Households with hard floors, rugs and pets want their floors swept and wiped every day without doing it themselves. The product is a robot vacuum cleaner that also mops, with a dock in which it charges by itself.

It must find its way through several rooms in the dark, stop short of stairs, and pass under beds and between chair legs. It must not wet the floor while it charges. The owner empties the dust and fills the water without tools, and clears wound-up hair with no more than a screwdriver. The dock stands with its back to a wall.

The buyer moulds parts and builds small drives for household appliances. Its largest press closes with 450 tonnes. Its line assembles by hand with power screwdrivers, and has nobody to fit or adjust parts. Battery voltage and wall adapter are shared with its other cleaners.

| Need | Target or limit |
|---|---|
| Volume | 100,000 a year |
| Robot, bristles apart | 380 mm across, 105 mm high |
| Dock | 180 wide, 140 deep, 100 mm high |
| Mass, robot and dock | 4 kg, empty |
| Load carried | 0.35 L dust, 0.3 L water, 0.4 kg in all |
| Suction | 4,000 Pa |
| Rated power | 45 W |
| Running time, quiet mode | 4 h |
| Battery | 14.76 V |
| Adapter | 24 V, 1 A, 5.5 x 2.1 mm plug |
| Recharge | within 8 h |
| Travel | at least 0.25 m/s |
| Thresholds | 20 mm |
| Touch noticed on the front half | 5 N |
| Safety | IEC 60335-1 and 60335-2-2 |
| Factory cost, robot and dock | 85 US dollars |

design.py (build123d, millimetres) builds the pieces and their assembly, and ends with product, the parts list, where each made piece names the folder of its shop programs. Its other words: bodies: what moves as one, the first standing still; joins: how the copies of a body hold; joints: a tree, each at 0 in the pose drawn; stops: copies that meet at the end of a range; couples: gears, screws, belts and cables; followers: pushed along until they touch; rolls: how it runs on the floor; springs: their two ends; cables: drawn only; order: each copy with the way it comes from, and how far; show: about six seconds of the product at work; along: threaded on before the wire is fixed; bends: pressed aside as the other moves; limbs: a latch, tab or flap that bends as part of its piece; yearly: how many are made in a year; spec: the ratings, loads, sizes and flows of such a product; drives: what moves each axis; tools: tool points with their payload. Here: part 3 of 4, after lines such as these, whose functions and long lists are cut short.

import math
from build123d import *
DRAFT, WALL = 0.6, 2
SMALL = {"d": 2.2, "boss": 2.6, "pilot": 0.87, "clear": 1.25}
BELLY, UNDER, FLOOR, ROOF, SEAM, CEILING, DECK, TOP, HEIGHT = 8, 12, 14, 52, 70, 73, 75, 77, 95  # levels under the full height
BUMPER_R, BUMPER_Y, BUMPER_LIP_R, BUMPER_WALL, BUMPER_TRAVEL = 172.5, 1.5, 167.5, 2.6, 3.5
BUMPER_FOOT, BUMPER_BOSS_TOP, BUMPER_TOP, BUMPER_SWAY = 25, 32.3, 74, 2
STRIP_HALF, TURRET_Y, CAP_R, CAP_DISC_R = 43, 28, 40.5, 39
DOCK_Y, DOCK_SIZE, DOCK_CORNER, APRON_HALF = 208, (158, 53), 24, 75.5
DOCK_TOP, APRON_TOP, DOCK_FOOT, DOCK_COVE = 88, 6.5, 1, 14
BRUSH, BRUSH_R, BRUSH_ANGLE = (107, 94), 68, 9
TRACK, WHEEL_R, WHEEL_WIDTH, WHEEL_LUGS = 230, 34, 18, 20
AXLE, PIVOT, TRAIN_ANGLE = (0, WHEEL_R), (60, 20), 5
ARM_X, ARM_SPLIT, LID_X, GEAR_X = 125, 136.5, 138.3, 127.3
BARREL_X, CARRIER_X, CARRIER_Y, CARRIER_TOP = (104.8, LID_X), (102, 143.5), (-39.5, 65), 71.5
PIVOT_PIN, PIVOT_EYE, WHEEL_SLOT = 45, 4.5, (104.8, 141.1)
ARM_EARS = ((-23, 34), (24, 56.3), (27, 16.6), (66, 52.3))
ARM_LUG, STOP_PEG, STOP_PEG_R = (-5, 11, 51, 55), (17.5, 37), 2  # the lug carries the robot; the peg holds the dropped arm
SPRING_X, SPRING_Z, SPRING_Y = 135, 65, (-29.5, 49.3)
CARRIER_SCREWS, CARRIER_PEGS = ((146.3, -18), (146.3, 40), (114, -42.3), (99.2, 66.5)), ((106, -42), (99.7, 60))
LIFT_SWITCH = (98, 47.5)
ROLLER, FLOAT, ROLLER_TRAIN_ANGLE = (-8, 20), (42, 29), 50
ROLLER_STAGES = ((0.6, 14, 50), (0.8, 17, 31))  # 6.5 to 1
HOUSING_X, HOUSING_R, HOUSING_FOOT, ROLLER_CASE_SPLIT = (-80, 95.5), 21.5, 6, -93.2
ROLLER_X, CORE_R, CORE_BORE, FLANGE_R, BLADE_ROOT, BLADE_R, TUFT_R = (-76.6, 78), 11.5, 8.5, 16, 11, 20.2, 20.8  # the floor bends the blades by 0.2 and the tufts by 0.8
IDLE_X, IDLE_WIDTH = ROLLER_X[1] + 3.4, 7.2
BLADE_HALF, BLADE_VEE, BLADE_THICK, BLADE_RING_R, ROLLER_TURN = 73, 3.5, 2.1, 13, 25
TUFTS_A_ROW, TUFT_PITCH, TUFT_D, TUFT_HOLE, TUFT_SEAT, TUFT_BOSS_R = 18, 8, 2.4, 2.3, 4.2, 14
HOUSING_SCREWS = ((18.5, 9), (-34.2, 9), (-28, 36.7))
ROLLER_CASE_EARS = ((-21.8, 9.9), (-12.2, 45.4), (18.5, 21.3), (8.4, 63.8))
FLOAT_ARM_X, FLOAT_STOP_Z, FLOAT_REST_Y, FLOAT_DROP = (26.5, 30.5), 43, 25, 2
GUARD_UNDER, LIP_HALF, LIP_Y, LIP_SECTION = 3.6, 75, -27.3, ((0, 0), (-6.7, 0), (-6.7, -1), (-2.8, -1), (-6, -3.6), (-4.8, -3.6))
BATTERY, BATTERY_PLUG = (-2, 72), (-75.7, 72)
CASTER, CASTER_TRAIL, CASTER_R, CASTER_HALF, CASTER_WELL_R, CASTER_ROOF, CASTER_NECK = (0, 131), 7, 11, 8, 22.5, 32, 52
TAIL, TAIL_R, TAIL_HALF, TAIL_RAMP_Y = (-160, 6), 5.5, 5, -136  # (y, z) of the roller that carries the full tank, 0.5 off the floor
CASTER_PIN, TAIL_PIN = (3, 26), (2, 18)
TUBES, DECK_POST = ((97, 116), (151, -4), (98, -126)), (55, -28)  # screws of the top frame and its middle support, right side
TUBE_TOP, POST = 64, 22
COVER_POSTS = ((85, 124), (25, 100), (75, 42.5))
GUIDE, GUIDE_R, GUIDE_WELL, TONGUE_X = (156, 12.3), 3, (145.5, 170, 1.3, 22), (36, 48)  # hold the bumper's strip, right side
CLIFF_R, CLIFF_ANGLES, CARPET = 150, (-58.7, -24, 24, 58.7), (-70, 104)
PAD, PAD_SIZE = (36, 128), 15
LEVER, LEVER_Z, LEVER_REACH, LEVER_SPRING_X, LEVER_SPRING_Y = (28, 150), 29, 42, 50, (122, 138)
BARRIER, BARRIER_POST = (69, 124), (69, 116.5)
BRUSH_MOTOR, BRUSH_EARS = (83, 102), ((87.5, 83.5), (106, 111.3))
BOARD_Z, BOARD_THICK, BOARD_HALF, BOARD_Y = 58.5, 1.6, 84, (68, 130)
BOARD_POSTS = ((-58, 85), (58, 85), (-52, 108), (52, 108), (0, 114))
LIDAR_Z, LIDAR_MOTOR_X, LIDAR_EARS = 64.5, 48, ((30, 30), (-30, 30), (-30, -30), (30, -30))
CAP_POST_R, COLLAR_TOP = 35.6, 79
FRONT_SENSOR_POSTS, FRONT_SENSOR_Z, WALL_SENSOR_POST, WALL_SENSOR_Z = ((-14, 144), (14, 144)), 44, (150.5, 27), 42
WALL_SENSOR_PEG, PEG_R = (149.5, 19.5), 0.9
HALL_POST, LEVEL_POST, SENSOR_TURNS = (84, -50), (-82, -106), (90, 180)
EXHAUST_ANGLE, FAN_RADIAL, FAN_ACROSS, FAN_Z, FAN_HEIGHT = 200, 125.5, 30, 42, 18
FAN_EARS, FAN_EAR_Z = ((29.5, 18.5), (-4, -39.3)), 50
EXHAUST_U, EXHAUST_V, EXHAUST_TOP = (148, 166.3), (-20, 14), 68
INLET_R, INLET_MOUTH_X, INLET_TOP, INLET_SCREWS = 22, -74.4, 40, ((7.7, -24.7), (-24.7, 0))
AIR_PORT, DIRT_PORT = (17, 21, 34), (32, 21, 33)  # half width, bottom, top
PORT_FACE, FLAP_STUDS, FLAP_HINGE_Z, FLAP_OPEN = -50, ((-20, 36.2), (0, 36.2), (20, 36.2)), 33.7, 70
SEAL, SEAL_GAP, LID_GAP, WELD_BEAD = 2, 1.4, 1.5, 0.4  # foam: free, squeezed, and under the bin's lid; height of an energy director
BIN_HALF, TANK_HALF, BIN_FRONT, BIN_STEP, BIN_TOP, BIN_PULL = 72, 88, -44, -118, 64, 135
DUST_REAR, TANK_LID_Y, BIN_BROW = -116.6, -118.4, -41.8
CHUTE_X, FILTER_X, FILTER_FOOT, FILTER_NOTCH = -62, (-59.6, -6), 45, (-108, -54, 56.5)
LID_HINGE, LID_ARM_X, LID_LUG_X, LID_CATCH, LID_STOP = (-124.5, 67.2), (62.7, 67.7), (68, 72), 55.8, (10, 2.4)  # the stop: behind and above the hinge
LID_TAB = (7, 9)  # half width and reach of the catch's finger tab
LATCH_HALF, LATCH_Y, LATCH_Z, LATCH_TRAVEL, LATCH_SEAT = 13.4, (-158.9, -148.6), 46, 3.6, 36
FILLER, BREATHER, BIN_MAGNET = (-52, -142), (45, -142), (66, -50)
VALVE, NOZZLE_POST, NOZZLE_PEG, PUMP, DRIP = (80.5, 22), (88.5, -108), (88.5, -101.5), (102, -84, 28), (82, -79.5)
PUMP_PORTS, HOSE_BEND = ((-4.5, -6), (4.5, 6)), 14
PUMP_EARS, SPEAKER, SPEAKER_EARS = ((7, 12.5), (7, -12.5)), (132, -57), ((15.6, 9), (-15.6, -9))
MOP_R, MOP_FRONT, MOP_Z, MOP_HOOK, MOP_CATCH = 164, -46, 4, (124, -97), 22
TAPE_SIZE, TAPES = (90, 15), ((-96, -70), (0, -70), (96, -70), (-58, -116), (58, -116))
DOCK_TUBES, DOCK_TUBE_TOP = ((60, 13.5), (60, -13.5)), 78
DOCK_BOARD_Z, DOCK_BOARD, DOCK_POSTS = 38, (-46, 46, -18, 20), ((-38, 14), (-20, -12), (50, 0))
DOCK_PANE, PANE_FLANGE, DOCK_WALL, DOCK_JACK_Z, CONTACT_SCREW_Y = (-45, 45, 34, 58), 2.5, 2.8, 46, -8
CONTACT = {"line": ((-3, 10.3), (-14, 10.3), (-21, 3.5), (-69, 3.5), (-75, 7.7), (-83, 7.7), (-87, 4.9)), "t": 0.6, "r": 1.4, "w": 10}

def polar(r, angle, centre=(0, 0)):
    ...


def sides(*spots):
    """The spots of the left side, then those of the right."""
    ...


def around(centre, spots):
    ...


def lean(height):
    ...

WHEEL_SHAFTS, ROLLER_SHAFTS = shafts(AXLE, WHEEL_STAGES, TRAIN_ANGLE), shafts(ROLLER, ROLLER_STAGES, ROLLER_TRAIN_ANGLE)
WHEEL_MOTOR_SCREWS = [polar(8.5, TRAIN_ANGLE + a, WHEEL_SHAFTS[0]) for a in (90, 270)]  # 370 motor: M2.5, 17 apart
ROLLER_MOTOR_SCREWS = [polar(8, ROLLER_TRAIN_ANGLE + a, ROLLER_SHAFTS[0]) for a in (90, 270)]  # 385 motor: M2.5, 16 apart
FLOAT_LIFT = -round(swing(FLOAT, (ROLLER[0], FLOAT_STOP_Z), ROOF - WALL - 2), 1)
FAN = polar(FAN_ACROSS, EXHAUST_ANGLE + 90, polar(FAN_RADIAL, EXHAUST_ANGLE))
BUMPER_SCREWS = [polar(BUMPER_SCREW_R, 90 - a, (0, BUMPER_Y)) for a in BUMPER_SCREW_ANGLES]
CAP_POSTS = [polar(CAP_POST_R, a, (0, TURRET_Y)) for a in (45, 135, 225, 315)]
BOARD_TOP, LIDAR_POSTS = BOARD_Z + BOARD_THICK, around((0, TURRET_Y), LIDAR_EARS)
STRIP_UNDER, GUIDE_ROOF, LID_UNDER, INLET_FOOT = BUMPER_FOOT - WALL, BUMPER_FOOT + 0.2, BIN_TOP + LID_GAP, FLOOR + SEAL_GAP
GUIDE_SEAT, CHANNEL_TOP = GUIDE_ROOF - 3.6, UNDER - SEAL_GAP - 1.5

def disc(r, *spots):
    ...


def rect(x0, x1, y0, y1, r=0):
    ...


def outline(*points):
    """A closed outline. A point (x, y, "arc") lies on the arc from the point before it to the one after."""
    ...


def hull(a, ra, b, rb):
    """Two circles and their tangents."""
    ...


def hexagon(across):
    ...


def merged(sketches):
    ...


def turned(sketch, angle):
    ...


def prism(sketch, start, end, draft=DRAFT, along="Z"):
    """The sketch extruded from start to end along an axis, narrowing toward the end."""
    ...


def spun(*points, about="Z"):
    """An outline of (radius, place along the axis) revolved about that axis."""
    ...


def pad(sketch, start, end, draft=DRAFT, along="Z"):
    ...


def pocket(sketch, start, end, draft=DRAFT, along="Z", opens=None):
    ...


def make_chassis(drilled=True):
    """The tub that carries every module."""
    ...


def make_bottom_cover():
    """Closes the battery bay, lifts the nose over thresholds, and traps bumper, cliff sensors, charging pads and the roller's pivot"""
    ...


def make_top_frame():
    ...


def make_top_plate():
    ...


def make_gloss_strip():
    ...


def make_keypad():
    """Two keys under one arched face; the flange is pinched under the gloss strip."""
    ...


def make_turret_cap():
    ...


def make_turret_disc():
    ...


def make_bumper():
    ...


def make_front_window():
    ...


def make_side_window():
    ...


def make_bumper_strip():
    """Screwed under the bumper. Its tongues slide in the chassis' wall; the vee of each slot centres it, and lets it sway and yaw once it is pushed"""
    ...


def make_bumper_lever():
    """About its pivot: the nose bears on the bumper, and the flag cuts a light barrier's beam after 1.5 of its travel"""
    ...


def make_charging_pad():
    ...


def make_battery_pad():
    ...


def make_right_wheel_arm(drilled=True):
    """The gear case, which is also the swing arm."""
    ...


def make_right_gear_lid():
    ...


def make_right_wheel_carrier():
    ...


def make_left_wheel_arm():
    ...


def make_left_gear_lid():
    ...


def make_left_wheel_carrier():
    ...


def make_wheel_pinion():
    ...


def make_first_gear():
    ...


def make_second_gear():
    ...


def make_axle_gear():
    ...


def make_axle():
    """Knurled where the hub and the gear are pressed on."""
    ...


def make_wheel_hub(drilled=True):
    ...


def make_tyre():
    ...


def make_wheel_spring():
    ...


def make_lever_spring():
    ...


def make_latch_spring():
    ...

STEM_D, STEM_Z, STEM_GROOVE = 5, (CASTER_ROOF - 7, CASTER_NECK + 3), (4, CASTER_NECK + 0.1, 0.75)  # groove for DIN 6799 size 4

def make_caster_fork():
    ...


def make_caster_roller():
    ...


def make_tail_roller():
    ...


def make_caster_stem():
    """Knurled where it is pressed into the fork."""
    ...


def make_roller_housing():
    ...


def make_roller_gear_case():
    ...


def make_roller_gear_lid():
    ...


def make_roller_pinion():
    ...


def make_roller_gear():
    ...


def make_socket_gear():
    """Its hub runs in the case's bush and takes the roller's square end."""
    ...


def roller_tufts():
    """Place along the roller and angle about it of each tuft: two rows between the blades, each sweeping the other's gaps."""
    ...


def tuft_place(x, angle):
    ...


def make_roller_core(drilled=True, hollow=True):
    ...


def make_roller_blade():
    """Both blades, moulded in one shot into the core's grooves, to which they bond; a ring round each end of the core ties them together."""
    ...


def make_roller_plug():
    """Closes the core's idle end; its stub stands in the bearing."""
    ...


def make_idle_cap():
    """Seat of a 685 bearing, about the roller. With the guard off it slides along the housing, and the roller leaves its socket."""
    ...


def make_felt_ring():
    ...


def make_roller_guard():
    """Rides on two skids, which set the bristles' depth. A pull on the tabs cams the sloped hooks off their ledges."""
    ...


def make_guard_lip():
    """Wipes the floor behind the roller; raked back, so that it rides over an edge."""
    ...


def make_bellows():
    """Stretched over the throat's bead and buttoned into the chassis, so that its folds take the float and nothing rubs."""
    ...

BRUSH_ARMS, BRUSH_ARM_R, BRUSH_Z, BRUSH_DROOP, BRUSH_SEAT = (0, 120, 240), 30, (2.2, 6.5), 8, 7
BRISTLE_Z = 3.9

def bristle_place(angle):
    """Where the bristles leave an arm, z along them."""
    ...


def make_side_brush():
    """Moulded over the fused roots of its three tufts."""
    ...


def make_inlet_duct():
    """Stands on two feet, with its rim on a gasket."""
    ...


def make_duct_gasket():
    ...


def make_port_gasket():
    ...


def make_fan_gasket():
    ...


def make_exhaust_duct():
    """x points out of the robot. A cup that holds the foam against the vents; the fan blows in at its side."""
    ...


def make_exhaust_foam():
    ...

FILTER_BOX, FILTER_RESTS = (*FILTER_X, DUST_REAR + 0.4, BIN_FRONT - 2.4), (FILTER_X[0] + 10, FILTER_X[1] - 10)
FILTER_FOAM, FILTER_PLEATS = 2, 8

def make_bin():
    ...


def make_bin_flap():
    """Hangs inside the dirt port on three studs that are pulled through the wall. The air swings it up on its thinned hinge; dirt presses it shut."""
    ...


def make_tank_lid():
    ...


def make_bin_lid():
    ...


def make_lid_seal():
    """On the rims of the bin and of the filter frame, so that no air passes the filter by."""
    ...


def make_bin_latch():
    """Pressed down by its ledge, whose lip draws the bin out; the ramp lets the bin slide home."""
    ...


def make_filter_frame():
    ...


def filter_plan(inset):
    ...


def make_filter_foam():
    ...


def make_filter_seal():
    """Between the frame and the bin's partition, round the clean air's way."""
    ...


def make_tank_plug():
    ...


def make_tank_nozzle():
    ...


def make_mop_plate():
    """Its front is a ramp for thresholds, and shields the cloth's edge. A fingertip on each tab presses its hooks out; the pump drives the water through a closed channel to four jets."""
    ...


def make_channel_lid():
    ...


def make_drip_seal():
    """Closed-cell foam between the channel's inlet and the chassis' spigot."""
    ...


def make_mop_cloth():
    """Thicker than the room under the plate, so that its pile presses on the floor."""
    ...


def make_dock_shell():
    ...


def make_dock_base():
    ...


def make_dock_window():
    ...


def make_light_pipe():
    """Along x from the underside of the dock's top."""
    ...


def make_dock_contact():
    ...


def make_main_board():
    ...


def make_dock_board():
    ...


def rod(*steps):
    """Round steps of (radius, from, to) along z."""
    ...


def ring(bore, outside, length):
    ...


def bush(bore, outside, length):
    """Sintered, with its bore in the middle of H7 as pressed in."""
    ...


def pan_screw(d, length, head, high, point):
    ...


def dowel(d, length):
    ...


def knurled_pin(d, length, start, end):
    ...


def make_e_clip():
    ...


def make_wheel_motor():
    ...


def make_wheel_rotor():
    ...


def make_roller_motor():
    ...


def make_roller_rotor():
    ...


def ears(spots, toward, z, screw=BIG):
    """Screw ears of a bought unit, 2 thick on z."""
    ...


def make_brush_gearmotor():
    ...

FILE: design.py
def make_brush_shaft():
    with BuildPart() as p:
        pad(hexagon(7), 7, 12, 0)
        pad(disc(4.25), 12, 24.9, 0)
        pocket(disc(SMALL["pilot"]), 7, 14, 0)
    return p.part


def make_side_tuft():
    length, points = BRUSH_R - BRUSH_ARM_R, []
    for k in range(-3, 4):
        points += [polar(length + 8, 3 * k - 0.6, (-8, 0)), polar(length + 8, 3 * k + 0.6, (-8, 0)), polar(20, 3 * k + 1.5, (-8, 0))]
    with BuildPart() as p:
        pad(outline((-1.9, -BRUSH_SEAT), (1.9, -BRUSH_SEAT), (1.2, 2), (-1.2, 2)), -0.7, 0.7, 0, "X")
        add(Rot(0, math.degrees(math.asin((BRISTLE_Z - 0.4) / length)) - BRUSH_DROOP, 0) * prism(outline((0.8, 0.8), *[(y, x) for x, y in points[-2::-1]], (-0.8, 0.8)), -0.4, 0.4, 0, "X"))
    return p.part


def make_roller_tuft():
    with BuildPart() as p:
        add(spun((0, 0), (TUFT_D / 2, 0), (TUFT_D / 2, TUFT_SEAT + 0.5), (2.2, TUFT_R - TUFT_BOSS_R + TUFT_SEAT), (0, TUFT_R - TUFT_BOSS_R + TUFT_SEAT)))
    return p.part


def scroll_plan(t):
    """The fan's spiral, t inside its outer face, with the outlet."""
    spiral = [polar(37 - t - 10.5 * a / 360, a) for a in range(0, 271, 45)]
    points = [p if k % 2 == 0 else (*p, "arc") for k, p in enumerate(spiral)]
    mouth = EXHAUST_V[1] - FAN_ACROSS - 1.8 - t
    return turned(outline(*points, (*polar(28.3 - t, 298), "arc"), polar(27.4 - t, 326), (24.3 + t, -15 + t), (24.3 + t, mouth), (37 - t, mouth)), EXHAUST_ANGLE)


def make_fan_scroll():
    top = FAN_Z + FAN_HEIGHT
    with BuildPart() as p:
        pad(disc(27) + scroll_plan(0), FAN_Z, top, 0)
        ears(FAN_EARS, (0, 0), FAN_EAR_Z)
        pocket(disc(25.8) + scroll_plan(1.2), FAN_Z + 2.2, top - 1.2, 0)
        pocket(disc(13), FAN_Z, FAN_Z + 2.2, 0)
        pad(disc(15), top, top + 4, 0)  # stator and bearings
        pocket(disc(1.55), top - 1.2, top + 3.5, 0)
    return p.part


def make_fan_board():
    with BuildPart() as p:
        pad(disc(18) & rect(-20, 20, -14, 20), 0, 1.2, 0)
        pad(rect(-6, 6, 11, 16) + rect(-10, -4, -6, 0), 1.2, 4.5, 0)
    return p.part


def make_fan_impeller():
    low, high = FAN_Z + 3, FAN_Z + FAN_HEIGHT - 2
    blade = outline((10, 0), (17, 5.6, "arc"), (19.6, 12.6), (19, 13.3), (16.4, 6.2, "arc"), (10, 0.9))
    with BuildPart() as p:
        pad(disc(23.5), high - 1.2, high, 0)
        pad(merged([turned(blade, 40 * k) for k in range(9)]), low + 1, high - 1.2, 0)
        pad(disc(23.5) - disc(13), low, low + 1, 0)
        pad(disc(6), high - 1.2, high - 7, 30)
        pad(disc(1.5), high, high + 5.4, 0)
    return p.part


BELT_Z, BELT_D, HEAD_PULLEY_R, MOTOR_PULLEY_R = LIDAR_Z + 4.5, 1.4, 27.3, 3.3  # 7 to 1


def make_lidar_base():
    z, motor = LIDAR_Z, (LIDAR_MOTOR_X, 0)
    with BuildPart() as p:
        pad(hull((0, 0), 34, motor, 14), z, CEILING - 1, 0)
        ears(LIDAR_EARS, (0, 0), z)
        pocket(hull((0, 0), 32.5, motor, 12.5), CEILING - 1, z + 1.5, 0)
        pad(disc(14), z + 1.5, z + 2.3, 0)
        pad(disc(12.5), z + 2.3, z + 9.3, 0)
        pocket(disc(10.5), z + 9.3, z + 1.5, 0)  # for the power coil and the light link
        pocket(disc(1.05, motor), z + 1.5, z, 0)
    return p.part


def make_lidar_board():
    with BuildPart() as p:
        pad(rect(-24, 24, -20, 22, 3), -1.2, 0, 0)
        pad(rect(14, 24, -20, -15) + rect(-6, 6, -6, 6), -1.2, -5, 0)  # socket, facing the rear, and chip
    return p.part


def make_lidar_motor():
    with BuildPart() as p:
        pad(disc(12.2), 0, -11.8, 0)
        pocket(disc(1.05), 0, -10, 0)
    return p.part


def pulley_rim(r):
    return (r + 0.9, BELT_Z - 1.6), (r + 0.9, BELT_Z - 1), (r, BELT_Z - BELT_D / 2), (r, BELT_Z + BELT_D / 2), (r + 0.9, BELT_Z + 1), (r + 0.9, BELT_Z + 1.6)


def make_lidar_pulley():
    with BuildPart() as p:
        add(spun((0, LIDAR_Z - 9.9), (1, LIDAR_Z - 9.9), (1, BELT_Z - 1.6), *pulley_rim(MOTOR_PULLEY_R), (0, BELT_Z + 1.6)))
    return p.part


def make_lidar_head():
    """Laser and line camera look out under the cap."""
    top, seat = HEIGHT - 3.5, LIDAR_Z + 9.3
    with BuildPart() as p:
        add(spun((18.5, BELT_Z - 1.6), *pulley_rim(HEAD_PULLEY_R), (HEAD_PULLEY_R, CEILING), (30.5, CEILING + 1), (30.5, top - 1.5), (29, top), (0, top), (0, seat + 1), (17, seat + 1), (17, seat), (18.5, seat)))
        pocket(disc(3.6, (-10, 85)) + disc(4.6, (9, 85)), 32, 22, 0, "Y")
    return p.part


def make_lidar_belt():
    loop = lambda out: hull((0, 0), HEAD_PULLEY_R + out, (LIDAR_MOTOR_X, 0), MOTOR_PULLEY_R + out)
    with BuildPart() as p:
        pad(loop(BELT_D) - loop(0), BELT_Z - BELT_D / 2, BELT_Z + BELT_D / 2, 0)
    return p.part


def make_battery():
    """Two blocks of four 18650 cells in a sleeve."""
    with BuildPart() as p:
        pad(rect(-18.5, 18.5, 0, 37, 9.25), -67, 67, 0, "X")
        chamfer(p.edges().group_by(Axis.X)[0] + p.edges().group_by(Axis.X)[-1], 1)
    return p.part


def make_battery_plug():
    """Plug and socket, mated, with the latch on the side."""
    with BuildPart() as p:
        pad(rect(-4, 4, -9, 9, 0.5), 0, 7, 0)
        pad(rect(-2, 2, -6, 4), 7, 9, 0)
    return p.part


def make_cliff_sensor():
    with BuildPart() as p:
        pad(rect(-10.2, 10.2, -5, 5, 1), BELLY + WALL, UNDER, 0)
        pad(rect(-9, 9, -4, 4, 1), UNDER, POST, 0)
        pad(rect(-8, -0.5, -3, 3, 1) + rect(0.5, 8, -3, 3, 1), BELLY + WALL, BELLY + 0.6, 0)
    return p.part


def make_carpet_sensor():
    return rod((6, BELLY + 0.6, BELLY + WALL), (8.2, BELLY + WALL, UNDER), (7, UNDER, POST))


def make_front_sensor():
    with BuildPart() as p:
        pad(rect(-29, 29, 149, 153.5, 1), FRONT_SENSOR_Z - 1.5, FRONT_SENSOR_Z + 10.5, 0)
        pad(disc(2.4, *[(x, FRONT_SENSOR_Z + 4.5) for x in (-24, -14, -4, 4, 14, 24)]), 153.5, 157, 10, "Y")
        for x, y in FRONT_SENSOR_POSTS:
            ears([(x, y)], (x, 149.6), FRONT_SENSOR_Z, SMALL)
    return p.part


def make_wall_sensor():
    x, y = WALL_SENSOR_POST
    with BuildPart() as p:
        pad(rect(x - 4, x + 1.5, y + 8, y + 20, 1), WALL_SENSOR_Z - 1, WALL_SENSOR_Z + 14, 0)
        pad(disc(2.4, (y + 14, WALL_SENSOR_Z + 3), (y + 14, WALL_SENSOR_Z + 10)), x + 1.5, x + 5, 10, "X")
        pad(hull(WALL_SENSOR_PEG, 2.3, WALL_SENSOR_POST, 2.6), WALL_SENSOR_Z, WALL_SENSOR_Z + 2, 0)
        pocket(disc(PEG_R + 0.05, WALL_SENSOR_PEG), WALL_SENSOR_Z, WALL_SENSOR_Z + 2, 0)
        ears([WALL_SENSOR_POST], (x - 1, y + 9), WALL_SENSOR_Z, SMALL)
    return p.part


def make_light_barrier():
    """About its screw, on top of its post."""
    y = BARRIER[1] - BARRIER_POST[1]
    with BuildPart() as p:
        pad(rect(-6, 6, y - 3, y + 3), 0, 11, 0)
        ears([(0, 0)], (0, y - 1), 0, SMALL)
        pocket(rect(-2.7, 2.7, y - 4, y + 4), 11, 3, 0)
        pocket(disc(PEG_R + 0.05, (0, y)), 0, 2, 0)
    return p.part


def make_sensor_board():
    """A small upright board about its screw: the bin's Hall switch, or the tank's level sensor."""
    with BuildPart() as p:
        pad(rect(-4.5, 4.5, 4.5, 6.5), -6, 12, 0)
        pad(rect(-3, 3, 2.5, 4.5), 7, 11, 0)  # socket
        pad(rect(-1.5, 1.5, 6.5, 7.5), 1, 3, 0)  # chip
        ears([(0, 0)], (0, 3), 0, SMALL)
    return p.part


def make_lift_switch():
    with BuildPart() as p:
        pad(rect(-6.4, 6.4, -2.9, 2.9), FLOOR, FLOOR + 6.5, 0)
        ears([(0, 7.5)], (0, 4), FLOOR + 4.5, SMALL)
        pocket(disc(1.45), FLOOR + 5.5, FLOOR + 2.5, 0)
        pocket(disc(1.05), FLOOR + 6.5, FLOOR + 5.5, 0)
    return p.part


def make_lift_plunger():
    return rod((1.4, FLOOR + 4.5, FLOOR + 5.5), (1, FLOOR + 5.5, FLOOR + 10.8))


def make_pump():
    """About its head's face; the ports point to -x."""
    with BuildPart() as p:
        pad(rect(-8.5, 8.5, -8.5, 8.5, 3), 0, 14, 0, "X")
        pad(disc(7.7), 14, 35, 0, "X")
        pad(disc(1.75, *PUMP_PORTS), 0, -6, 0, "X")
        ears(PUMP_EARS, (7, 0), POST - PUMP[2])
        pocket(disc(0.9, *PUMP_PORTS), -6, 3, 0, "X")
        pocket(hull(PUMP_PORTS[0], 1.4, PUMP_PORTS[1], 1.4), 3, 6, 0, "X")
    return p.part


def hose(*points):
    """Silicone, 5 x 3.3, pushed onto its barbs."""
    with BuildPart() as p:
        with BuildLine() as way:
            FilletPolyline(*points, radius=HOSE_BEND)
        with BuildSketch(Plane(points[0], z_dir=way.line % 0)):
            Circle(2.5)
            Circle(1.65, mode=Mode.SUBTRACT)
        sweep()
    return p.part


def make_suction_hose():
    y = PUMP[1] + PUMP_PORTS[0][0]
    return hose((VALVE[0], BIN_STEP + 8, VALVE[1]), (VALVE[0], y, VALVE[1]), (PUMP[0] - 0.5, y, VALVE[1]))


def make_drip_hose():
    z = PUMP[2] + PUMP_PORTS[1][1]
    return hose((PUMP[0] - 0.5, DRIP[1], z), (*DRIP, z), (*DRIP, FLOOR + 0.5))


def make_tank_valve():
    with BuildPart() as p:
        add(spun((2.3, 1), (4.4, 1), (4.4, 0), (3.2, 0), (3.2, -2.2), (3.6, -2.5), (2.4, -5), (1.6, -5), (1.6, -0.5)))
    return p.part


def make_speaker():
    with BuildPart() as p:
        pad(disc(14), POST - 1, POST + 4, 0)
        pad(disc(7), POST - 1, POST - 4, 0)
        ears(SPEAKER_EARS, (0, 0), POST)
        pocket(disc(12), POST + 4, POST + 2.2, 70)
    return p.part


def make_filter():
    """Pleated E10 paper in a frame."""
    with BuildPart() as p:
        pad(filter_plan(1.64) - filter_plan(3), 0, FILTER_PLEATS, 0)
        half = (FILTER_X[1] - FILTER_X[0]) / 2 - 2.5
        folds = [(-half + k * half / 10, 0.3 + (FILTER_PLEATS - 1.4) * (k % 2)) for k in range(21)]
        span = (FILTER_BOX[3] - FILTER_BOX[2]) / 2 - 2.5
        pad(outline(*folds, *[(x, z + 1) for x, z in folds[::-1]]), -span, span, 0, "Y")
    return p.part


def make_tape():
    with BuildPart() as p:
        pad(rect(-TAPE_SIZE[0] / 2, TAPE_SIZE[0] / 2, -TAPE_SIZE[1] / 2, TAPE_SIZE[1] / 2, 3), 0, 0.5, 0)
    return p.part


def make_foot():
    with BuildPart() as p:
        pad(disc(5), 0, -DOCK_FOOT, 35)
    return p.part


# ---- Places of the copies
LEFT, RIGHT, HANDS = -1, 1, {-1: "left", 1: "right"}
UP, DOWN, AHEAD, BACK = (0, 0, 1), (0, 0, -1), (0, 1, 0), (0, -1, 0)
EXHAUST, ON_DOCK, TURRET = Location((0, 0, 0), (0, 0, EXHAUST_ANGLE)), Location((0, DOCK_Y, 0)), Location((0, TURRET_Y, 0))
ON_BRUSH, ON_ROLLER = Location((*BRUSH, 0), (0, 0, BRUSH_ANGLE)), Location((0, *ROLLER), (ROLLER_TURN, 0, 0))
FILTER_AT = ((FILTER_BOX[0] + FILTER_BOX[1]) / 2, (FILTER_BOX[2] + FILTER_BOX[3]) / 2)
LATCH_AT, ROLLER_GEAR_X = (0, sum(LATCH_Y) / 2), HOUSING_X[0] - 2.3


def pointing(at, way, x_way=None):
    return (Plane(origin=at, x_dir=x_way, z_dir=way) if x_way else Plane(origin=at, z_dir=way)).location


def across(side, x, spot, angle=0):
    """On a line parallel to x through (y, z), the piece's z pointing out to that side and its x at that angle from forward."""
    return pointing((side * x, *spot), (side, 0, 0), (0, *polar(1, angle)))


def in_train(side, x, shaft):
    return across(side, x, WHEEL_SHAFTS[shaft], TRAIN_ANGLE + 180)


def in_roller_train(x, shaft):
    return across(LEFT, -x, ROLLER_SHAFTS[shaft], ROLLER_TRAIN_ANGLE + 180)


def from_above(spots, z):
    return [Location((x, y, z)) for x, y in spots]


def from_below(spots, z):
    return [Location((x, y, z), (180, 0, 0)) for x, y in spots]


def dock_spots(spots):
    return around((0, DOCK_Y), spots)

SCREWS = {
    "Screw": {"carriers": from_below(sides(*CARRIER_SCREWS), UNDER), "inlet": from_below(around(FAN, INLET_SCREWS), UNDER),
              "top": from_below(sides(*TUBES), TUBE_TOP - WALL), "cover": from_below(sides(*COVER_POSTS), BELLY + 2.4) + from_below(sides(GUIDE), GUIDE_SEAT),
              "units": from_above([*BRUSH_EARS, *around(PUMP, PUMP_EARS), *around(SPEAKER, SPEAKER_EARS)], POST + 2),
              "lidar": from_above(LIDAR_POSTS, LIDAR_Z + 2), "fan": from_above(around(FAN, FAN_EARS), FAN_EAR_Z + 2),
              "dock": from_below(dock_spots(sides(*DOCK_TUBES)), DOCK_TUBE_TOP - WALL)},
    "Board screw": {"main board": from_above(BOARD_POSTS, BOARD_TOP), "dock board": from_above(dock_spots(DOCK_POSTS), DOCK_BOARD_Z + BOARD_THICK)},
    "Small screw": {"left lid": [across(LEFT, LID_X, ear) for ear in ARM_EARS], "right lid": [across(RIGHT, LID_X, ear) for ear in ARM_EARS],
                    "roller lid": [across(LEFT, 1.8 - ROLLER_CASE_SPLIT, ear) for ear in ROLLER_CASE_EARS],
                    "roller case": [across(LEFT, WALL - HOUSING_X[0], spot) for spot in HOUSING_SCREWS],
                    "bumper": from_below(BUMPER_SCREWS, STRIP_UNDER), "levers": from_above(sides(LEVER), LEVER_Z + 3.8),
                    "sensors": from_above([*sides(BARRIER_POST), HALL_POST, LEVEL_POST], POST + 2) + from_above(sides((LIFT_SWITCH[0] - 7.5, LIFT_SWITCH[1])), FLOOR + 6.5)
                    + from_above(FRONT_SENSOR_POSTS, FRONT_SENSOR_Z + 2), "wall sensor": from_above([WALL_SENSOR_POST], WALL_SENSOR_Z + 2),
                    "nozzle": from_above([NOZZLE_POST], VALVE[1] + 1), "brush": from_below([BRUSH], 5.2),
                    "contacts": from_above(dock_spots(sides((PAD[0], CONTACT_SCREW_Y))), CONTACT["line"][0][1] + CONTACT["t"] / 2)},
    "Cap screw": {"cap": from_below(CAP_POSTS, COLLAR_TOP - WALL)},
    "Motor screw": {"left motor": [across(LEFT, ARM_X + WALL, spot) for spot in WHEEL_MOTOR_SCREWS], "right motor": [across(RIGHT, ARM_X + WALL, spot) for spot in WHEEL_MOTOR_SCREWS],
                    "roller motor": [across(LEFT, WALL - HOUSING_X[0], spot) for spot in ROLLER_MOTOR_SCREWS]}}


def screw_places(kind):
    return [place for places in SCREWS[kind].values() for place in places]


def screws(*uses):
    """The names of the screws of those uses."""
    return [f"{kind}-{k + 1}" for kind, table in SCREWS.items() for k, use in enumerate(u for u, places in table.items() for _ in places) if use in uses]


def copies(places, piece):
    return [place * piece for place in places]


if __name__ == "__main__":
    both, here = (LEFT, RIGHT), Location()
    assembly = Compound(children=[
        here * make_chassis(),  # Chassis-1
        here * make_bottom_cover(),  # Bottom cover-1
        here * make_top_frame(),  # Top frame-1
        here * make_top_plate(),  # Top plate-1
        here * make_gloss_strip(),  # Gloss strip-1
        here * make_keypad(),  # Keypad-1
        TURRET * make_turret_cap(),  # Turret cap-1
        Location((0, TURRET_Y, HEIGHT - 0.5)) * make_turret_disc(),  # Turret disc-1
        here * make_bumper(),  # Bumper-1
        here * make_bumper_strip(),  # Bumper strip-1
        here * make_front_window(),  # Front window-1
        here * make_side_window(),  # Side window-1
        *copies([Location((s * LEVER[0], LEVER[1], LEVER_Z), (0, 90 - 90 * s, 0)) for s in both], make_bumper_lever()),  # Bumper lever
        *copies([pointing((s * LEVER_SPRING_X, LEVER_SPRING_Y[0], LEVER_Z), AHEAD) for s in both], make_lever_spring()),  # Lever spring
        *copies(from_above(sides(LEVER), LEVER_Z + 3.3), ring(3.2, 7, 0.5)),  # Lever washer
        *copies(from_above(sides(BARRIER_POST), POST), make_light_barrier()),  # Light barrier
        here * make_left_wheel_carrier(),  # Left wheel carrier-1
        here * make_right_wheel_carrier(),  # Right wheel carrier-1
        here * make_left_wheel_arm(),  # Left wheel arm-1
        here * make_right_wheel_arm(),  # Right wheel arm-1
        here * make_left_gear_lid(),  # Left gear lid-1
        here * make_right_gear_lid(),  # Right gear lid-1
        *copies([in_train(s, ARM_X, 0) for s in both], make_wheel_motor()),  # Wheel motor
        *copies([in_train(s, ARM_X, 0) for s in both], make_wheel_rotor()),  # Wheel rotor
        *copies([in_train(s, GEAR_X, 0) for s in both], make_wheel_pinion()),  # Wheel pinion
        *copies([in_train(s, GEAR_X, 1) for s in both], make_first_gear()),  # First gear
        *copies([in_train(s, GEAR_X, 2) for s in both], make_second_gear()),  # Second gear
        *copies([in_train(s, GEAR_X, 3) for s in both], make_axle_gear()),  # Axle gear
        *copies([in_train(s, ARM_X + 0.25, k) for s in both for k in (1, 2)], dowel(2, 14)),  # Gear pin
        *copies([across(s, ARM_X - 3, AXLE) for s in both], bush(6, 9, 5)),  # Inner bush
        *copies([across(s, ARM_SPLIT, AXLE) for s in both], bush(4, 7, 3)),  # Outer bush
        *copies([across(s, TRACK / 2, AXLE) for s in both], make_axle()),  # Axle
        *copies([across(s, TRACK / 2, AXLE) for s in both], make_wheel_hub()),  # Wheel hub
        *copies([across(s, TRACK / 2, AXLE) for s in both], make_tyre()),  # Tyre
        *copies([across(s, CARRIER_X[1] - PIVOT_PIN, PIVOT) for s in both], dowel(4, PIVOT_PIN)),  # Pivot pin
        *copies([across(s, LID_X - 1, STOP_PEG) for s in both], knurled_pin(2 * STOP_PEG_R, 6, 0.3, 3)),  # Stop pin
        *copies([pointing((s * SPRING_X, SPRING_Y[0], SPRING_Z), AHEAD) for s in both], make_wheel_spring()),  # Wheel spring
        *copies([Location((s * LIFT_SWITCH[0], LIFT_SWITCH[1], 0), (0, 0, 90 * s)) for s in both], make_lift_switch()),  # Lift switch
        *copies(from_above(sides(LIFT_SWITCH), 0), make_lift_plunger()),  # Lift plunger
        Location((*CASTER, 0)) * make_caster_fork(),  # Caster fork-1
        Location((*CASTER, 0)) * make_caster_stem(),  # Caster stem-1
        Location((*CASTER, STEM_GROOVE[1])) * make_e_clip(),  # Caster clip-1
        across(RIGHT, 0, (CASTER[1] - CASTER_TRAIL, CASTER_R)) * make_caster_roller(),  # Caster roller-1
        across(RIGHT, -CASTER_PIN[1] / 2, (CASTER[1] - CASTER_TRAIL, CASTER_R)) * dowel(*CASTER_PIN),  # Caster pin-1
        across(RIGHT, 0, TAIL) * make_tail_roller(),  # Tail roller-1
        across(RIGHT, -TAIL_PIN[1] / 2, TAIL) * dowel(*TAIL_PIN),  # Tail pin-1
        here * make_roller_housing(),  # Roller housing-1
        *copies([across(s, FLOAT_ARM_X[0] - 1, FLOAT) for s in both], knurled_pin(3, 8, 1, 5)),  # Float pin
        here * make_bellows(),  # Bellows-1
        here * make_roller_guard(),  # Roller guard-1
        Location((0, LIP_Y, GUARD_UNDER)) * make_guard_lip(),  # Guard lip-1
        here * make_roller_gear_case(),  # Roller gear case-1
        here * make_roller_gear_lid(),  # Roller gear lid-1
        in_roller_train(HOUSING_X[0], 0) * make_roller_motor(),  # Roller motor-1
        in_roller_train(HOUSING_X[0], 0) * make_roller_rotor(),  # Roller rotor-1
        in_roller_train(ROLLER_GEAR_X - 6.1, 0) * make_roller_pinion(),  # Roller pinion-1
        in_roller_train(ROLLER_GEAR_X, 1) * make_roller_gear(),  # Roller gear-1
        in_roller_train(HOUSING_X[0], 1) * dowel(2, 16),  # Roller gear pin-1
        in_roller_train(ROLLER_GEAR_X, 2) * make_socket_gear(),  # Socket gear-1
        in_roller_train(HOUSING_X[0] + 1, 2) * bush(12, 14, 3),  # Roller bush-1
        ON_ROLLER * make_roller_core(),  # Roller core-1
        ON_ROLLER * make_roller_blade(),  # Roller blade-1
        *copies([ON_ROLLER * tuft_place(*tuft) for tuft in roller_tufts()], make_roller_tuft()),  # Roller tuft
        across(RIGHT, ROLLER_X[1], ROLLER) * make_roller_plug(),  # Roller plug-1
        *copies([across(LEFT, -ROLLER_X[0] - 0.04, ROLLER), across(RIGHT, ROLLER_X[1] + 2, ROLLER)], make_felt_ring()),  # Felt ring
        across(RIGHT, IDLE_X, ROLLER) * ring(5, 6.9, 5),  # Roller bearing inner-1
        across(RIGHT, IDLE_X, ROLLER) * ring(7.3, 11, 5),  # Roller bearing outer-1
        across(RIGHT, IDLE_X, ROLLER) * make_idle_cap(),  # Idle cap-1
        here * make_brush_gearmotor(),  # Brush gearmotor-1
        ON_BRUSH * make_brush_shaft(),  # Brush shaft-1
        ON_BRUSH * make_side_brush(),  # Side brush-1
        *copies([ON_BRUSH * bristle_place(a) for a in BRUSH_ARMS], make_side_tuft()),  # Side tuft
        here * make_inlet_duct(),  # Inlet duct-1
        Location((0, 0, FLOOR)) * make_duct_gasket(),  # Duct gasket-1
        across(RIGHT, INLET_MOUTH_X, (FAN[1], sum(AIR_PORT[1:]) / 2)) * make_port_gasket(),  # Port gasket-1
        Location((*FAN, INLET_TOP)) * make_fan_gasket(),  # Fan gasket-1
        Location((*FAN, 0)) * make_fan_scroll(),  # Fan scroll-1
        Location((*FAN, 0)) * make_fan_impeller(),  # Fan impeller-1
        Location((*FAN, FAN_Z + FAN_HEIGHT + 4)) * make_fan_board(),  # Fan board-1
        EXHAUST * make_exhaust_duct(),  # Exhaust duct-1
        EXHAUST * across(RIGHT, EXHAUST_U[1] - 2.7, (sum(EXHAUST_V) / 2, (FLOOR + EXHAUST_TOP) / 2)) * make_exhaust_foam(),  # Exhaust foam-1
        here * make_bin(),  # Bin-1
        here * make_bin_flap(),  # Bin flap-1
        here * make_tank_lid(),  # Tank lid-1
        Location((*BREATHER, BIN_TOP + WALL)) * rod((5, 0, 0.3)),  # Breather-1
        here * make_bin_lid(),  # Bin lid-1
        Location((0, 0, LID_UNDER - SEAL)) * make_lid_seal(),  # Lid seal-1
        *copies([across(s, LID_LUG_X[1] - 10, LID_HINGE) for s in both], knurled_pin(2, 10, 6.2, 9.7)),  # Lid pin
        here * make_bin_latch(),  # Bin latch-1
        Location((*LATCH_AT, LATCH_SEAT)) * make_latch_spring(),  # Latch spring-1
        here * make_filter_frame(),  # Filter frame-1
        across(RIGHT, FILTER_X[0] - 1.95, (0, 0)) * make_filter_seal(),  # Filter seal-1
        Location((*FILTER_AT, FILTER_FOOT + 1.5)) * make_filter_foam(),  # Filter foam-1
        Location((*FILTER_AT, FILTER_FOOT + 1.5 + FILTER_FOAM)) * make_filter(),  # Filter-1
        Location((*BIN_MAGNET, FLOOR + WALL)) * dowel(6, 3),  # Bin magnet-1
        Location((*FILLER, BIN_TOP + WALL)) * make_tank_plug(),  # Tank plug-1
        pointing((VALVE[0], BIN_STEP - lean(BIN_TOP - VALVE[1]), VALVE[1]), AHEAD) * make_tank_valve(),  # Tank valve-1
        Location((0, 0, VALVE[1])) * make_tank_nozzle(),  # Tank nozzle-1
        Location(PUMP) * make_pump(),  # Pump-1
        here * make_suction_hose(),  # Suction hose-1
        here * make_drip_hose(),  # Drip hose-1
        here * make_mop_plate(),  # Mop plate-1
        here * make_channel_lid(),  # Channel lid-1
        Location((*DRIP, UNDER - SEAL_GAP)) * make_drip_seal(),  # Drip seal-1
        *copies(from_above(TAPES, MOP_Z - 0.5), make_tape()),  # Hook tape
        *copies(from_above(TAPES, MOP_Z - 1), make_tape()),  # Loop tape
        here * make_mop_cloth(),  # Mop cloth-1
        TURRET * make_lidar_base(),  # Lidar base-1
        Location((0, TURRET_Y, LIDAR_Z)) * make_lidar_board(),  # Lidar board-1
        Location((LIDAR_MOTOR_X, TURRET_Y, LIDAR_Z)) * make_lidar_motor(),  # Lidar motor-1
        Location((LIDAR_MOTOR_X, TURRET_Y, 0)) * make_lidar_pulley(),  # Lidar pulley-1
        TURRET * make_lidar_belt(),  # Lidar belt-1
        Location((0, TURRET_Y, LIDAR_Z + 2.3)) * ring(25, 28.8, 7),  # Lidar bearing inner-1
        Location((0, TURRET_Y, LIDAR_Z + 2.3)) * ring(29.3, 37, 7),  # Lidar bearing outer-1
        TURRET * make_lidar_head(),  # Lidar head-1
        Location((0, 0, BOARD_Z)) * make_main_board(),  # Main board-1
        Location((*BATTERY, ROOF - WALL - 37)) * make_battery(),  # Battery-1
        Location((*BATTERY_PLUG, BELLY + WALL)) * make_battery_plug(),  # Battery plug-1
        *copies(from_above(around(BATTERY, ((-45, 0), (45, 0))), BELLY + WALL), make_battery_pad()),  # Battery pad
        *copies(from_above(sides(PAD), 0), make_charging_pad()),  # Charging pad
        *copies([Location((*polar(CLIFF_R, 90 - a), 0), (0, 0, -a)) for a in CLIFF_ANGLES], make_cliff_sensor()),  # Cliff sensor
        Location((*CARPET, 0)) * make_carpet_sensor(),  # Carpet sensor-1
        here * make_front_sensor(),  # Front sensor-1
        here * make_wall_sensor(),  # Wall sensor-1
        Location((*HALL_POST, POST), (0, 0, SENSOR_TURNS[0])) * make_sensor_board(),  # Bin sensor-1
        Location((*LEVEL_POST, POST), (0, 0, SENSOR_TURNS[1])) * make_sensor_board(),  # Level sensor-1
        Location((*SPEAKER, 0)) * make_speaker(),  # Speaker-1
        ON_DOCK * make_dock_base(),  # Dock base-1
        ON_DOCK * make_dock_shell(),  # Dock shell-1
        Location((0, DOCK_Y - DOCK_SIZE[1] / 2 + DOCK_WALL + lean(sum(DOCK_PANE[2:]) / 2 - DOCK_FOOT), sum(DOCK_PANE[2:]) / 2), (90 - DRAFT, 0, 0)) * make_dock_window(),  # Dock window-1
        Location((0, DOCK_Y, DOCK_TOP - DOCK_WALL), (0, -90, 0)) * make_light_pipe(),  # Light pipe-1
        Location((0, DOCK_Y, DOCK_BOARD_Z)) * make_dock_board(),  # Dock board-1
        *copies(from_above(sides((PAD[0], DOCK_Y)), 0), make_dock_contact()),  # Dock contact
        *copies(from_above(dock_spots(sides((45, 17), (PAD[0], -82))), DOCK_FOOT), make_foot()),  # Dock foot
        *copies(screw_places("Screw"), pan_screw(2.9, 9.5, 5.5, 2.4, True)),  # Screw
        *copies(screw_places("Board screw"), pan_screw(2.9, 8, 5.5, 2.4, True)),  # Board screw
        *copies(screw_places("Small screw"), pan_screw(2.2, 6.5, 4.2, 1.8, True)),  # Small screw
        *copies(screw_places("Cap screw"), pan_screw(2.2, 9.5, 4.2, 1.8, True)),  # Cap screw
        *copies(screw_places("Motor screw"), pan_screw(2.5, 5, 5, 2.1, False)),  # Motor screw
    ])


# ---- The product
BLACK, GREY, WHITE, POM, NYLON = "#1c1c1e plastic", "#7d8084 plastic", "#e6e4dc plastic", "acetal (POM)", "PA6"
MADE = {
    "Chassis": ("ABS", BLACK), "Bottom cover": ("ABS", BLACK), "Top frame": ("ABS", "#343436 plastic"), "Top plate": ("ABS", "#454546 plastic"),
    "Gloss strip": ("PC", "#1e1e1f plastic"), "Keypad": ("silicone", "#38383a rubber"), "Turret cap": ("PC-ABS", "#2a2a2c plastic"), "Turret disc": ("aluminium 5052-H32", "#4b4b4d aluminium"),
    "Bumper": ("ABS", "#29292b plastic"), "Bumper strip": ("ABS", BLACK), "Front window": ("PC", "#0c0a0e plastic"), "Side window": ("PC", "#0c0a0e plastic"),
    "Bumper lever": (POM, WHITE), "Lever spring": ("stainless steel 304", "stainless steel"),
    "Left wheel carrier": ("ABS", "#303034 plastic"), "Right wheel carrier": ("ABS", "#303034 plastic"), "Left wheel arm": ("PA6-GF30", GREY), "Right wheel arm": ("PA6-GF30", GREY),
    "Left gear lid": ("PA6-GF30", GREY), "Right gear lid": ("PA6-GF30", GREY), "Wheel pinion": (NYLON, "#d8c9a0 plastic"), "First gear": (POM, WHITE), "Second gear": (NYLON, "#d8c9a0 plastic"),
    "Axle gear": (POM, WHITE), "Axle": ("cold-heading steel C10C", "zinc steel"), "Wheel hub": ("ABS", "#303034 plastic"), "Tyre": ("TPE", "#48484a rubber"), "Wheel spring": ("stainless steel 304", "stainless steel"),
    "Caster fork": (POM, "#303034 plastic"), "Caster stem": ("stainless steel 303", "stainless steel"), "Caster roller": (NYLON, GREY), "Tail roller": (NYLON, GREY),
    "Roller housing": ("ABS", "#303034 plastic"), "Bellows": ("silicone", "#55565a rubber"), "Roller guard": ("ABS", GREY), "Guard lip": ("rubber EPDM", "black rubber"),
    "Roller gear case": ("PA6-GF30", GREY), "Roller gear lid": ("PA6-GF30", GREY), "Roller pinion": (POM, WHITE), "Roller gear": (NYLON, "#d8c9a0 plastic"), "Socket gear": (POM, WHITE),
    "Roller core": ("ABS", GREY), "Roller blade": ("TPE", "#2f6fb5 rubber"), "Roller plug": ("ABS", GREY), "Felt ring": ("felt", "white felt"), "Idle cap": ("ABS", "#2f6fb5 plastic"),
    "Side brush": ("TPE", "#2c2c2e rubber"), "Inlet duct": ("ABS", "#303034 plastic"), "Duct gasket": ("foam", "black foam"), "Port gasket": ("foam", "black foam"), "Fan gasket": ("foam", "black foam"),
    "Exhaust duct": ("ABS", "#303034 plastic"), "Exhaust foam": ("foam", "black foam"),
    "Bin": ("ABS", "#4a4d52 plastic"), "Tank lid": ("ABS", "#303034 plastic"), "Bin lid": ("PC", "clear"), "Lid seal": ("foam", "black foam"), "Bin latch": (POM, GREY), "Latch spring": ("stainless steel 304", "stainless steel"),
    "Filter frame": ("ABS", GREY), "Filter foam": ("foam", "grey foam"), "Filter seal": ("foam", "black foam"), "Tank plug": ("silicone", "#2f6fb5 rubber"), "Tank nozzle": (POM, WHITE),
    "Bin flap": ("silicone", "#55565a rubber"), "Channel lid": ("ABS", "#303034 plastic"), "Drip seal": ("foam", "black foam"),
    "Mop plate": ("ABS", "#303034 plastic"), "Mop cloth": ("fabric", "#8a97a3 fabric"), "Main board": ("FR4", "green"), "Battery pad": ("foam", "black foam"), "Charging pad": ("brass C260", "nickel"),
    "Dock base": ("ABS", BLACK), "Dock shell": ("ABS", "#39393a plastic"), "Dock window": ("PC", "#0c0a0e plastic"), "Light pipe": ("PC", "#c8ccd0 plastic"),
    "Dock board": ("FR4", "green"), "Dock contact": ("phosphor bronze", "nickel")}


def unit(name, finish, grams, material="ABS", **more):
    return {"bought": name, "finish": finish, "material": material, "grams": grams, **more}


def motor_threads(apart):
    return [{"male": False, "d": 2.5, "pitch": 0.45, "from": [0, y, 0], "to": [0, y, -5]} for y in (-apart / 2, apart / 2)]


WHEEL_MOTOR, ROLLER_MOTOR = "DC motor 370, 14.4 V 3 W, 5100 rpm, with Hall encoder", "DC motor 385, 14.4 V 12 W, 7800 rpm"
GEARMOTOR, BLOWER = "geared DC motor 14.4 V 1.5 W, 40:1, 180 rpm", "brushless motor 14.4 V 28 W with suction fan 4000 Pa and driver"
LIDAR, MICROSWITCH, TAPE = "laser rangefinder with DC motor, 5 V 1.5 W, 300 rpm", "microswitch 30 V 0.1 A, 2 mm stroke", "hook-and-loop tape 90 x 15"
BOUGHT = {
    "Screw": {"bought": "TAPPING 2.9x9.5"}, "Board screw": {"bought": "TAPPING 2.9x8"}, "Small screw": {"bought": "TAPPING 2.2x6.5"}, "Cap screw": {"bought": "TAPPING 2.2x9.5"},
    "Motor screw": {"bought": "ISO7045 M2.5x5"},  # with a locking patch on the thread
    **{name: {"bought": size, "material": "stainless steel 304", "finish": "stainless steel"} for name, size in (("Lever washer", "ISO7089 M3"), ("Caster clip", "DIN6799 4"))},
    "Bin magnet": {"bought": "MAGNET 6x3"}, "Dock foot": {"bought": "FOOT 10x1"},
    "Gear pin": {"bought": "ISO2338 2x14"}, "Roller gear pin": {"bought": "ISO2338 2x16"}, "Pivot pin": {"bought": "ISO2338 4x45"},
    **{name: {"bought": size, "material": "stainless steel 303", "finish": "stainless steel"} for name, size in (("Caster pin", "ISO2338 3x26"), ("Tail pin", "ISO2338 2x18"))},
    **{name: unit(f"knurled pin {size}, stainless A2", "stainless steel", grams, "stainless steel 303")
       for name, size, grams in (("Stop pin", "4 x 6", 0.6), ("Float pin", "3 x 8", 0.45), ("Lid pin", "2 x 10", 0.25))},
    "Tank valve": unit("self-closing silicone cross-slit valve 6 mm", "white rubber", 0.2, "silicone"), "Breather": unit("self-adhesive PTFE vent membrane 10 mm", "white", 0.02, "fabric"),
    "Roller bearing inner": {"bought": "BEARING 685"}, "Roller bearing outer": {"bought": "BEARING 685"},
    "Inner bush": unit("sintered bronze bush 6 x 9 x 5", "bronze", 1.2, "bronze"), "Outer bush": unit("sintered bronze bush 4 x 7 x 3", "bronze", 0.5, "bronze"),
    "Roller bush": unit("sintered bronze bush 12 x 14 x 3", "bronze", 0.8, "bronze"),
    "Wheel motor": unit(WHEEL_MOTOR, "zinc steel", 39, "steel", threads=motor_threads(17)), "Wheel rotor": unit(WHEEL_MOTOR, "steel", 16, "steel"),
    "Roller motor": unit(ROLLER_MOTOR, "zinc steel", 52, "steel", threads=motor_threads(16)), "Roller rotor": unit(ROLLER_MOTOR, "steel", 24, "steel"),
    "Brush gearmotor": unit(GEARMOTOR, GREY, 52), "Brush shaft": unit(GEARMOTOR, WHITE, 3, POM),
    "Fan scroll": unit(BLOWER, WHITE, 92, "PBT-GF30"), "Fan impeller": unit(BLOWER, "#b9bcc0 plastic", 26, "PBT-GF30"), "Fan board": unit(BLOWER, "#1f7a4d plastic", 8, "FR4"),
    "Lidar base": unit(LIDAR, BLACK, 34), "Lidar board": unit(LIDAR, "#1f7a4d plastic", 10, "FR4"), "Lidar motor": unit(LIDAR, "zinc steel", 20, "steel"), "Lidar pulley": unit(LIDAR, WHITE, 2, POM),
    "Lidar belt": unit(LIDAR, "black rubber", 0.5, "rubber"), "Lidar bearing inner": unit(LIDAR, "steel", 8, "steel"), "Lidar bearing outer": unit(LIDAR, "steel", 14, "steel"), "Lidar head": unit(LIDAR, BLACK, 55),
    "Lift switch": unit(MICROSWITCH, BLACK, 1.5), "Lift plunger": unit(MICROSWITCH, "red plastic", 0.1, POM),
    "Battery": unit("lithium-ion battery pack 4S2P 18650, 14.76 V 4930 mAh, with protection board and thermistor", "#1f7fe0 plastic", 400, "PVC"),
    "Battery plug": unit("in-line plug and socket with latch, 3 poles, 5 A", WHITE, 1.5, NYLON),
    "Cliff sensor": unit("infrared cliff sensor 3.3 V", "#5a5f66 plastic", 2.5, "PC"), "Front sensor": unit("infrared obstacle and dock sensor bar 3.3 V", BLACK, 8),
    "Carpet sensor": unit("ultrasonic carpet sensor 3.3 V", "#5a5f66 plastic", 3),
    "Wall sensor": unit("infrared wall sensor 3.3 V", BLACK, 3), "Light barrier": unit("slotted light barrier 3.3 V", BLACK, 1.5),
    "Bin sensor": unit("Hall switch module 3.3 V", "#1f7a4d plastic", 1.5, "FR4"), "Level sensor": unit("capacitive water level sensor 3.3 V", "#1f7a4d plastic", 1.5, "FR4"),
    "Speaker": unit("loudspeaker 28 mm, 8 ohm 1 W", BLACK, 9), "Pump": unit("diaphragm water pump 5 V 0.7 W", WHITE, 20, "PP"),
    "Suction hose": unit("silicone hose 5 x 3.3", "white rubber", 0.5, "silicone", tube=5), "Drip hose": unit("silicone hose 5 x 3.3", "white rubber", 0.6, "silicone", tube=5),
    "Filter": unit("pleated air filter E10", "white", 7.5, "card"), "Hook tape": unit(TAPE, BLACK, 0.4, "fabric"), "Loop tape": unit(TAPE, GREY, 0.4, "fabric"),
    "Side tuft": unit("nylon bristle tuft 45 mm with fused root", "#a9a9ab plastic", 0.2, NYLON, flexible=True), "Roller tuft": unit("nylon bristle tuft 11 mm with wire anchor", "#dcdcdc plastic", 0.05, NYLON)}
pieces = {**{name: {"folder": name.lower().replace(" ", "_"), "material": material, "finish": finish} for name, (material, finish) in MADE.items()}, **BOUGHT}
pieces["Dock contact"]["flexible"] = True


def named(name, *numbers):
    return [f"{name}-{n}" for n in numbers or (1,)]


def ones(*names):
    return [f"{name}-1" for name in names]


def hinge(name, on, at, axis=(1, 0, 0), **more):
    return {"name": name, "type": "hinge", "on": on, "moves": name, "at": at, "axis": axis, **more}


def slide(name, on, at, axis, **more):
    return {"name": name, "type": "slide", "on": on, "moves": name, "at": at, "axis": axis, **more}


def mesh(follows, drive, stage, between):
    return {"follows": follows, "drive": drive, "ratio": -stage[2] / stage[1], "between": between}


def put(what, way=None, travel=40, **more):
    return {"put": [what] if isinstance(what, str) else what, **({"from": way, "travel": travel} if way else {}), **more}


TUFTS = named("Roller tuft", *range(1, 2 * TUFTS_A_ROW + 1))
HOOK_TAPES, LOOP_TAPES = (named(name, *range(1, len(TAPES) + 1)) for name in ("Hook tape", "Loop tape"))
DOCK = ones("Dock base", "Dock shell", "Dock window", "Light pipe", "Dock board") + named("Dock contact", 1, 2) + named("Dock foot", 1, 2, 3, 4) + screws("dock", "dock board", "contacts")
bodies = {
    "frame": ["Chassis-1"],
    "bumper": ones("Bumper", "Bumper strip", "Front window", "Side window") + screws("bumper"),
    "caster": ones("Caster fork", "Caster stem", "Caster clip", "Caster pin"), "caster roller": ["Caster roller-1"], "tail roller": ["Tail roller-1"],
    "float": ones("Roller housing", "Roller guard", "Guard lip", "Roller gear case", "Roller gear lid", "Roller motor", "Roller gear pin", "Roller bush", "Roller bearing outer", "Idle cap")
    + named("Float pin", 1, 2) + screws("roller lid", "roller case", "roller motor"),
    "roller": ones("Roller core", "Roller plug", "Roller blade", "Roller bearing inner", "Socket gear") + named("Felt ring", 1, 2) + TUFTS,
    "roller gear": ["Roller gear-1"], "roller rotor": ones("Roller rotor", "Roller pinion"),
    "side brush": ones("Brush shaft", "Side brush") + named("Side tuft", 1, 2, 3) + screws("brush"),
    "fan": ["Fan impeller-1"], "lidar": ones("Lidar head", "Lidar bearing outer"), "lidar rotor": ["Lidar pulley-1"],
    "bin": ones("Bin", "Bin flap", "Tank lid", "Filter frame", "Filter seal", "Filter foam", "Filter", "Bin magnet", "Tank plug", "Tank valve", "Breather", "Latch spring") + named("Lid pin", 1, 2),
    "bin lid": ones("Bin lid", "Lid seal"), "bin latch": ["Bin latch-1"], "dock": DOCK}
RUN = 300
LID_OPEN = round(180 - math.degrees(math.atan2(*LID_STOP[::-1]) + math.asin((LID_UNDER + WALL - LID_HINGE[1]) / math.hypot(*LID_STOP))), 1)
CATCH_BEND = 5
limbs = [{"name": "lid catch", "of": "Bin lid-1", "box": [(-LID_TAB[0] - 0.2, BIN_BROW - 1, LID_CATCH - 3.5), (LID_TAB[0] + 0.2, BIN_BROW + LID_TAB[1] + 1.6, LID_UNDER - 0.1)],
          "at": (0, BIN_BROW + 0.75, LID_UNDER), "axis": (1, 0, 0), "range": [0, CATCH_BEND]},
         {"name": "flap", "of": "Bin flap-1", "box": [(-DIRT_PORT[0] - 3, PORT_FACE - WALL - 2, DIRT_PORT[1] - 3), (DIRT_PORT[0] + 3, PORT_FACE - WALL + 0.5, FLAP_HINGE_Z)],
          "at": (0, PORT_FACE - WALL - 0.25, FLAP_HINGE_Z), "axis": (-1, 0, 0), "range": [0, FLAP_OPEN]}]
joints = [
    slide("dock", "frame", (0, PAD[1], BELLY), AHEAD, range=[0, RUN], loose=True),  # it stands free on the floor, and the robot backs off it
    slide("bumper", "frame", (0, BUMPER_R, BUMPER_FOOT), AHEAD, range=[-BUMPER_TRAVEL, 0]),  # once pushed it also sways 2 each way and yaws 0.7 degrees
    hinge("caster", "frame", (*CASTER, CASTER_ROOF), UP), hinge("caster roller", "caster", (0, CASTER[1] - CASTER_TRAIL, CASTER_R)), hinge("tail roller", "frame", (0, *TAIL)),
    hinge("float", "frame", (0, *FLOAT), range=[-FLOAT_LIFT, FLOAT_DROP], holds_by="load", lifted=True), hinge("roller", "float", (0, *ROLLER)),
    hinge("roller gear", "float", (ROLLER_GEAR_X, *ROLLER_SHAFTS[1])), hinge("roller rotor", "float", (ROLLER_GEAR_X, *ROLLER_SHAFTS[0])),
    hinge("side brush", "frame", (*BRUSH, FLOOR), UP), hinge("fan", "frame", (*FAN, FAN_Z + FAN_HEIGHT), UP),
    hinge("lidar", "frame", (0, TURRET_Y, BELT_Z), UP), hinge("lidar rotor", "frame", (LIDAR_MOTOR_X, TURRET_Y, BELT_Z), UP),
    slide("bin", "frame", (0, BIN_STEP, FLOOR), AHEAD, range=[-BIN_PULL, 0], comes_out=True, after={"bin latch": -LATCH_TRAVEL}),
    slide("bin latch", "bin", (*LATCH_AT, LATCH_Z), UP, range=[-LATCH_TRAVEL, 0]),
    hinge("bin lid", "bin", (0, *LID_HINGE), range=[0, LID_OPEN], after={"bin latch": -LATCH_TRAVEL, "bin": -BIN_PULL, "lid catch": CATCH_BEND}, holds_by=ones("Bin lid", "Bin"))]

stops = [
    *[{"joint": "bumper", "at": at, "between": ones("Bumper strip", "Bottom cover")} for at in (-BUMPER_TRAVEL, 0)],
    {"joint": "float", "at": FLOAT_DROP, "between": ones("Roller housing", "Bottom cover")}, {"joint": "float", "at": -FLOAT_LIFT, "between": ones("Roller housing", "Chassis")},
    {"joint": "bin", "at": 0, "between": ones("Bin", "Chassis")},
    {"joint": "bin latch", "at": 0, "between": ones("Bin latch", "Tank lid")}, {"joint": "bin latch", "at": -LATCH_TRAVEL, "between": ones("Bin latch", "Bin")},
    {"joint": "bin lid", "at": 0, "between": ones("Lid seal", "Bin")}, {"joint": "bin lid", "at": LID_OPEN, "between": ones("Bin lid", "Tank lid")}]
couples = [
    mesh("roller gear", "roller", ROLLER_STAGES[1], ones("Roller gear", "Socket gear")), mesh("roller rotor", "roller gear", ROLLER_STAGES[0], ones("Roller pinion", "Roller gear")),
    {"follows": "lidar rotor", "drive": "lidar", "between": ones("Lidar pulley", "Lidar head"), "belt": "Lidar belt-1"}]
drives = [
    {"joint": "roller", "by": ones("Roller motor", "Roller rotor"), "rated": 0.06, "peak": 0.16, "speed": 7200},
    {"joint": "side brush", "by": ones("Brush gearmotor", "Brush shaft"), "rated": 0.03, "peak": 0.08, "speed": 1080},
    {"joint": "lidar", "by": ones("Lidar motor", "Lidar pulley"), "rated": 0.005, "peak": 0.012, "speed": 1800},
    {"joint": "fan", "by": ones("Fan scroll", "Fan impeller"), "rated": 0.007, "peak": 0.015, "speed": 168000}]
springs = [{"copy": "Latch spring-1", "from": ["bin", (*LATCH_AT, LATCH_SEAT)], "to": ["bin latch", (*LATCH_AT, BIN_TOP - WALL)]}]
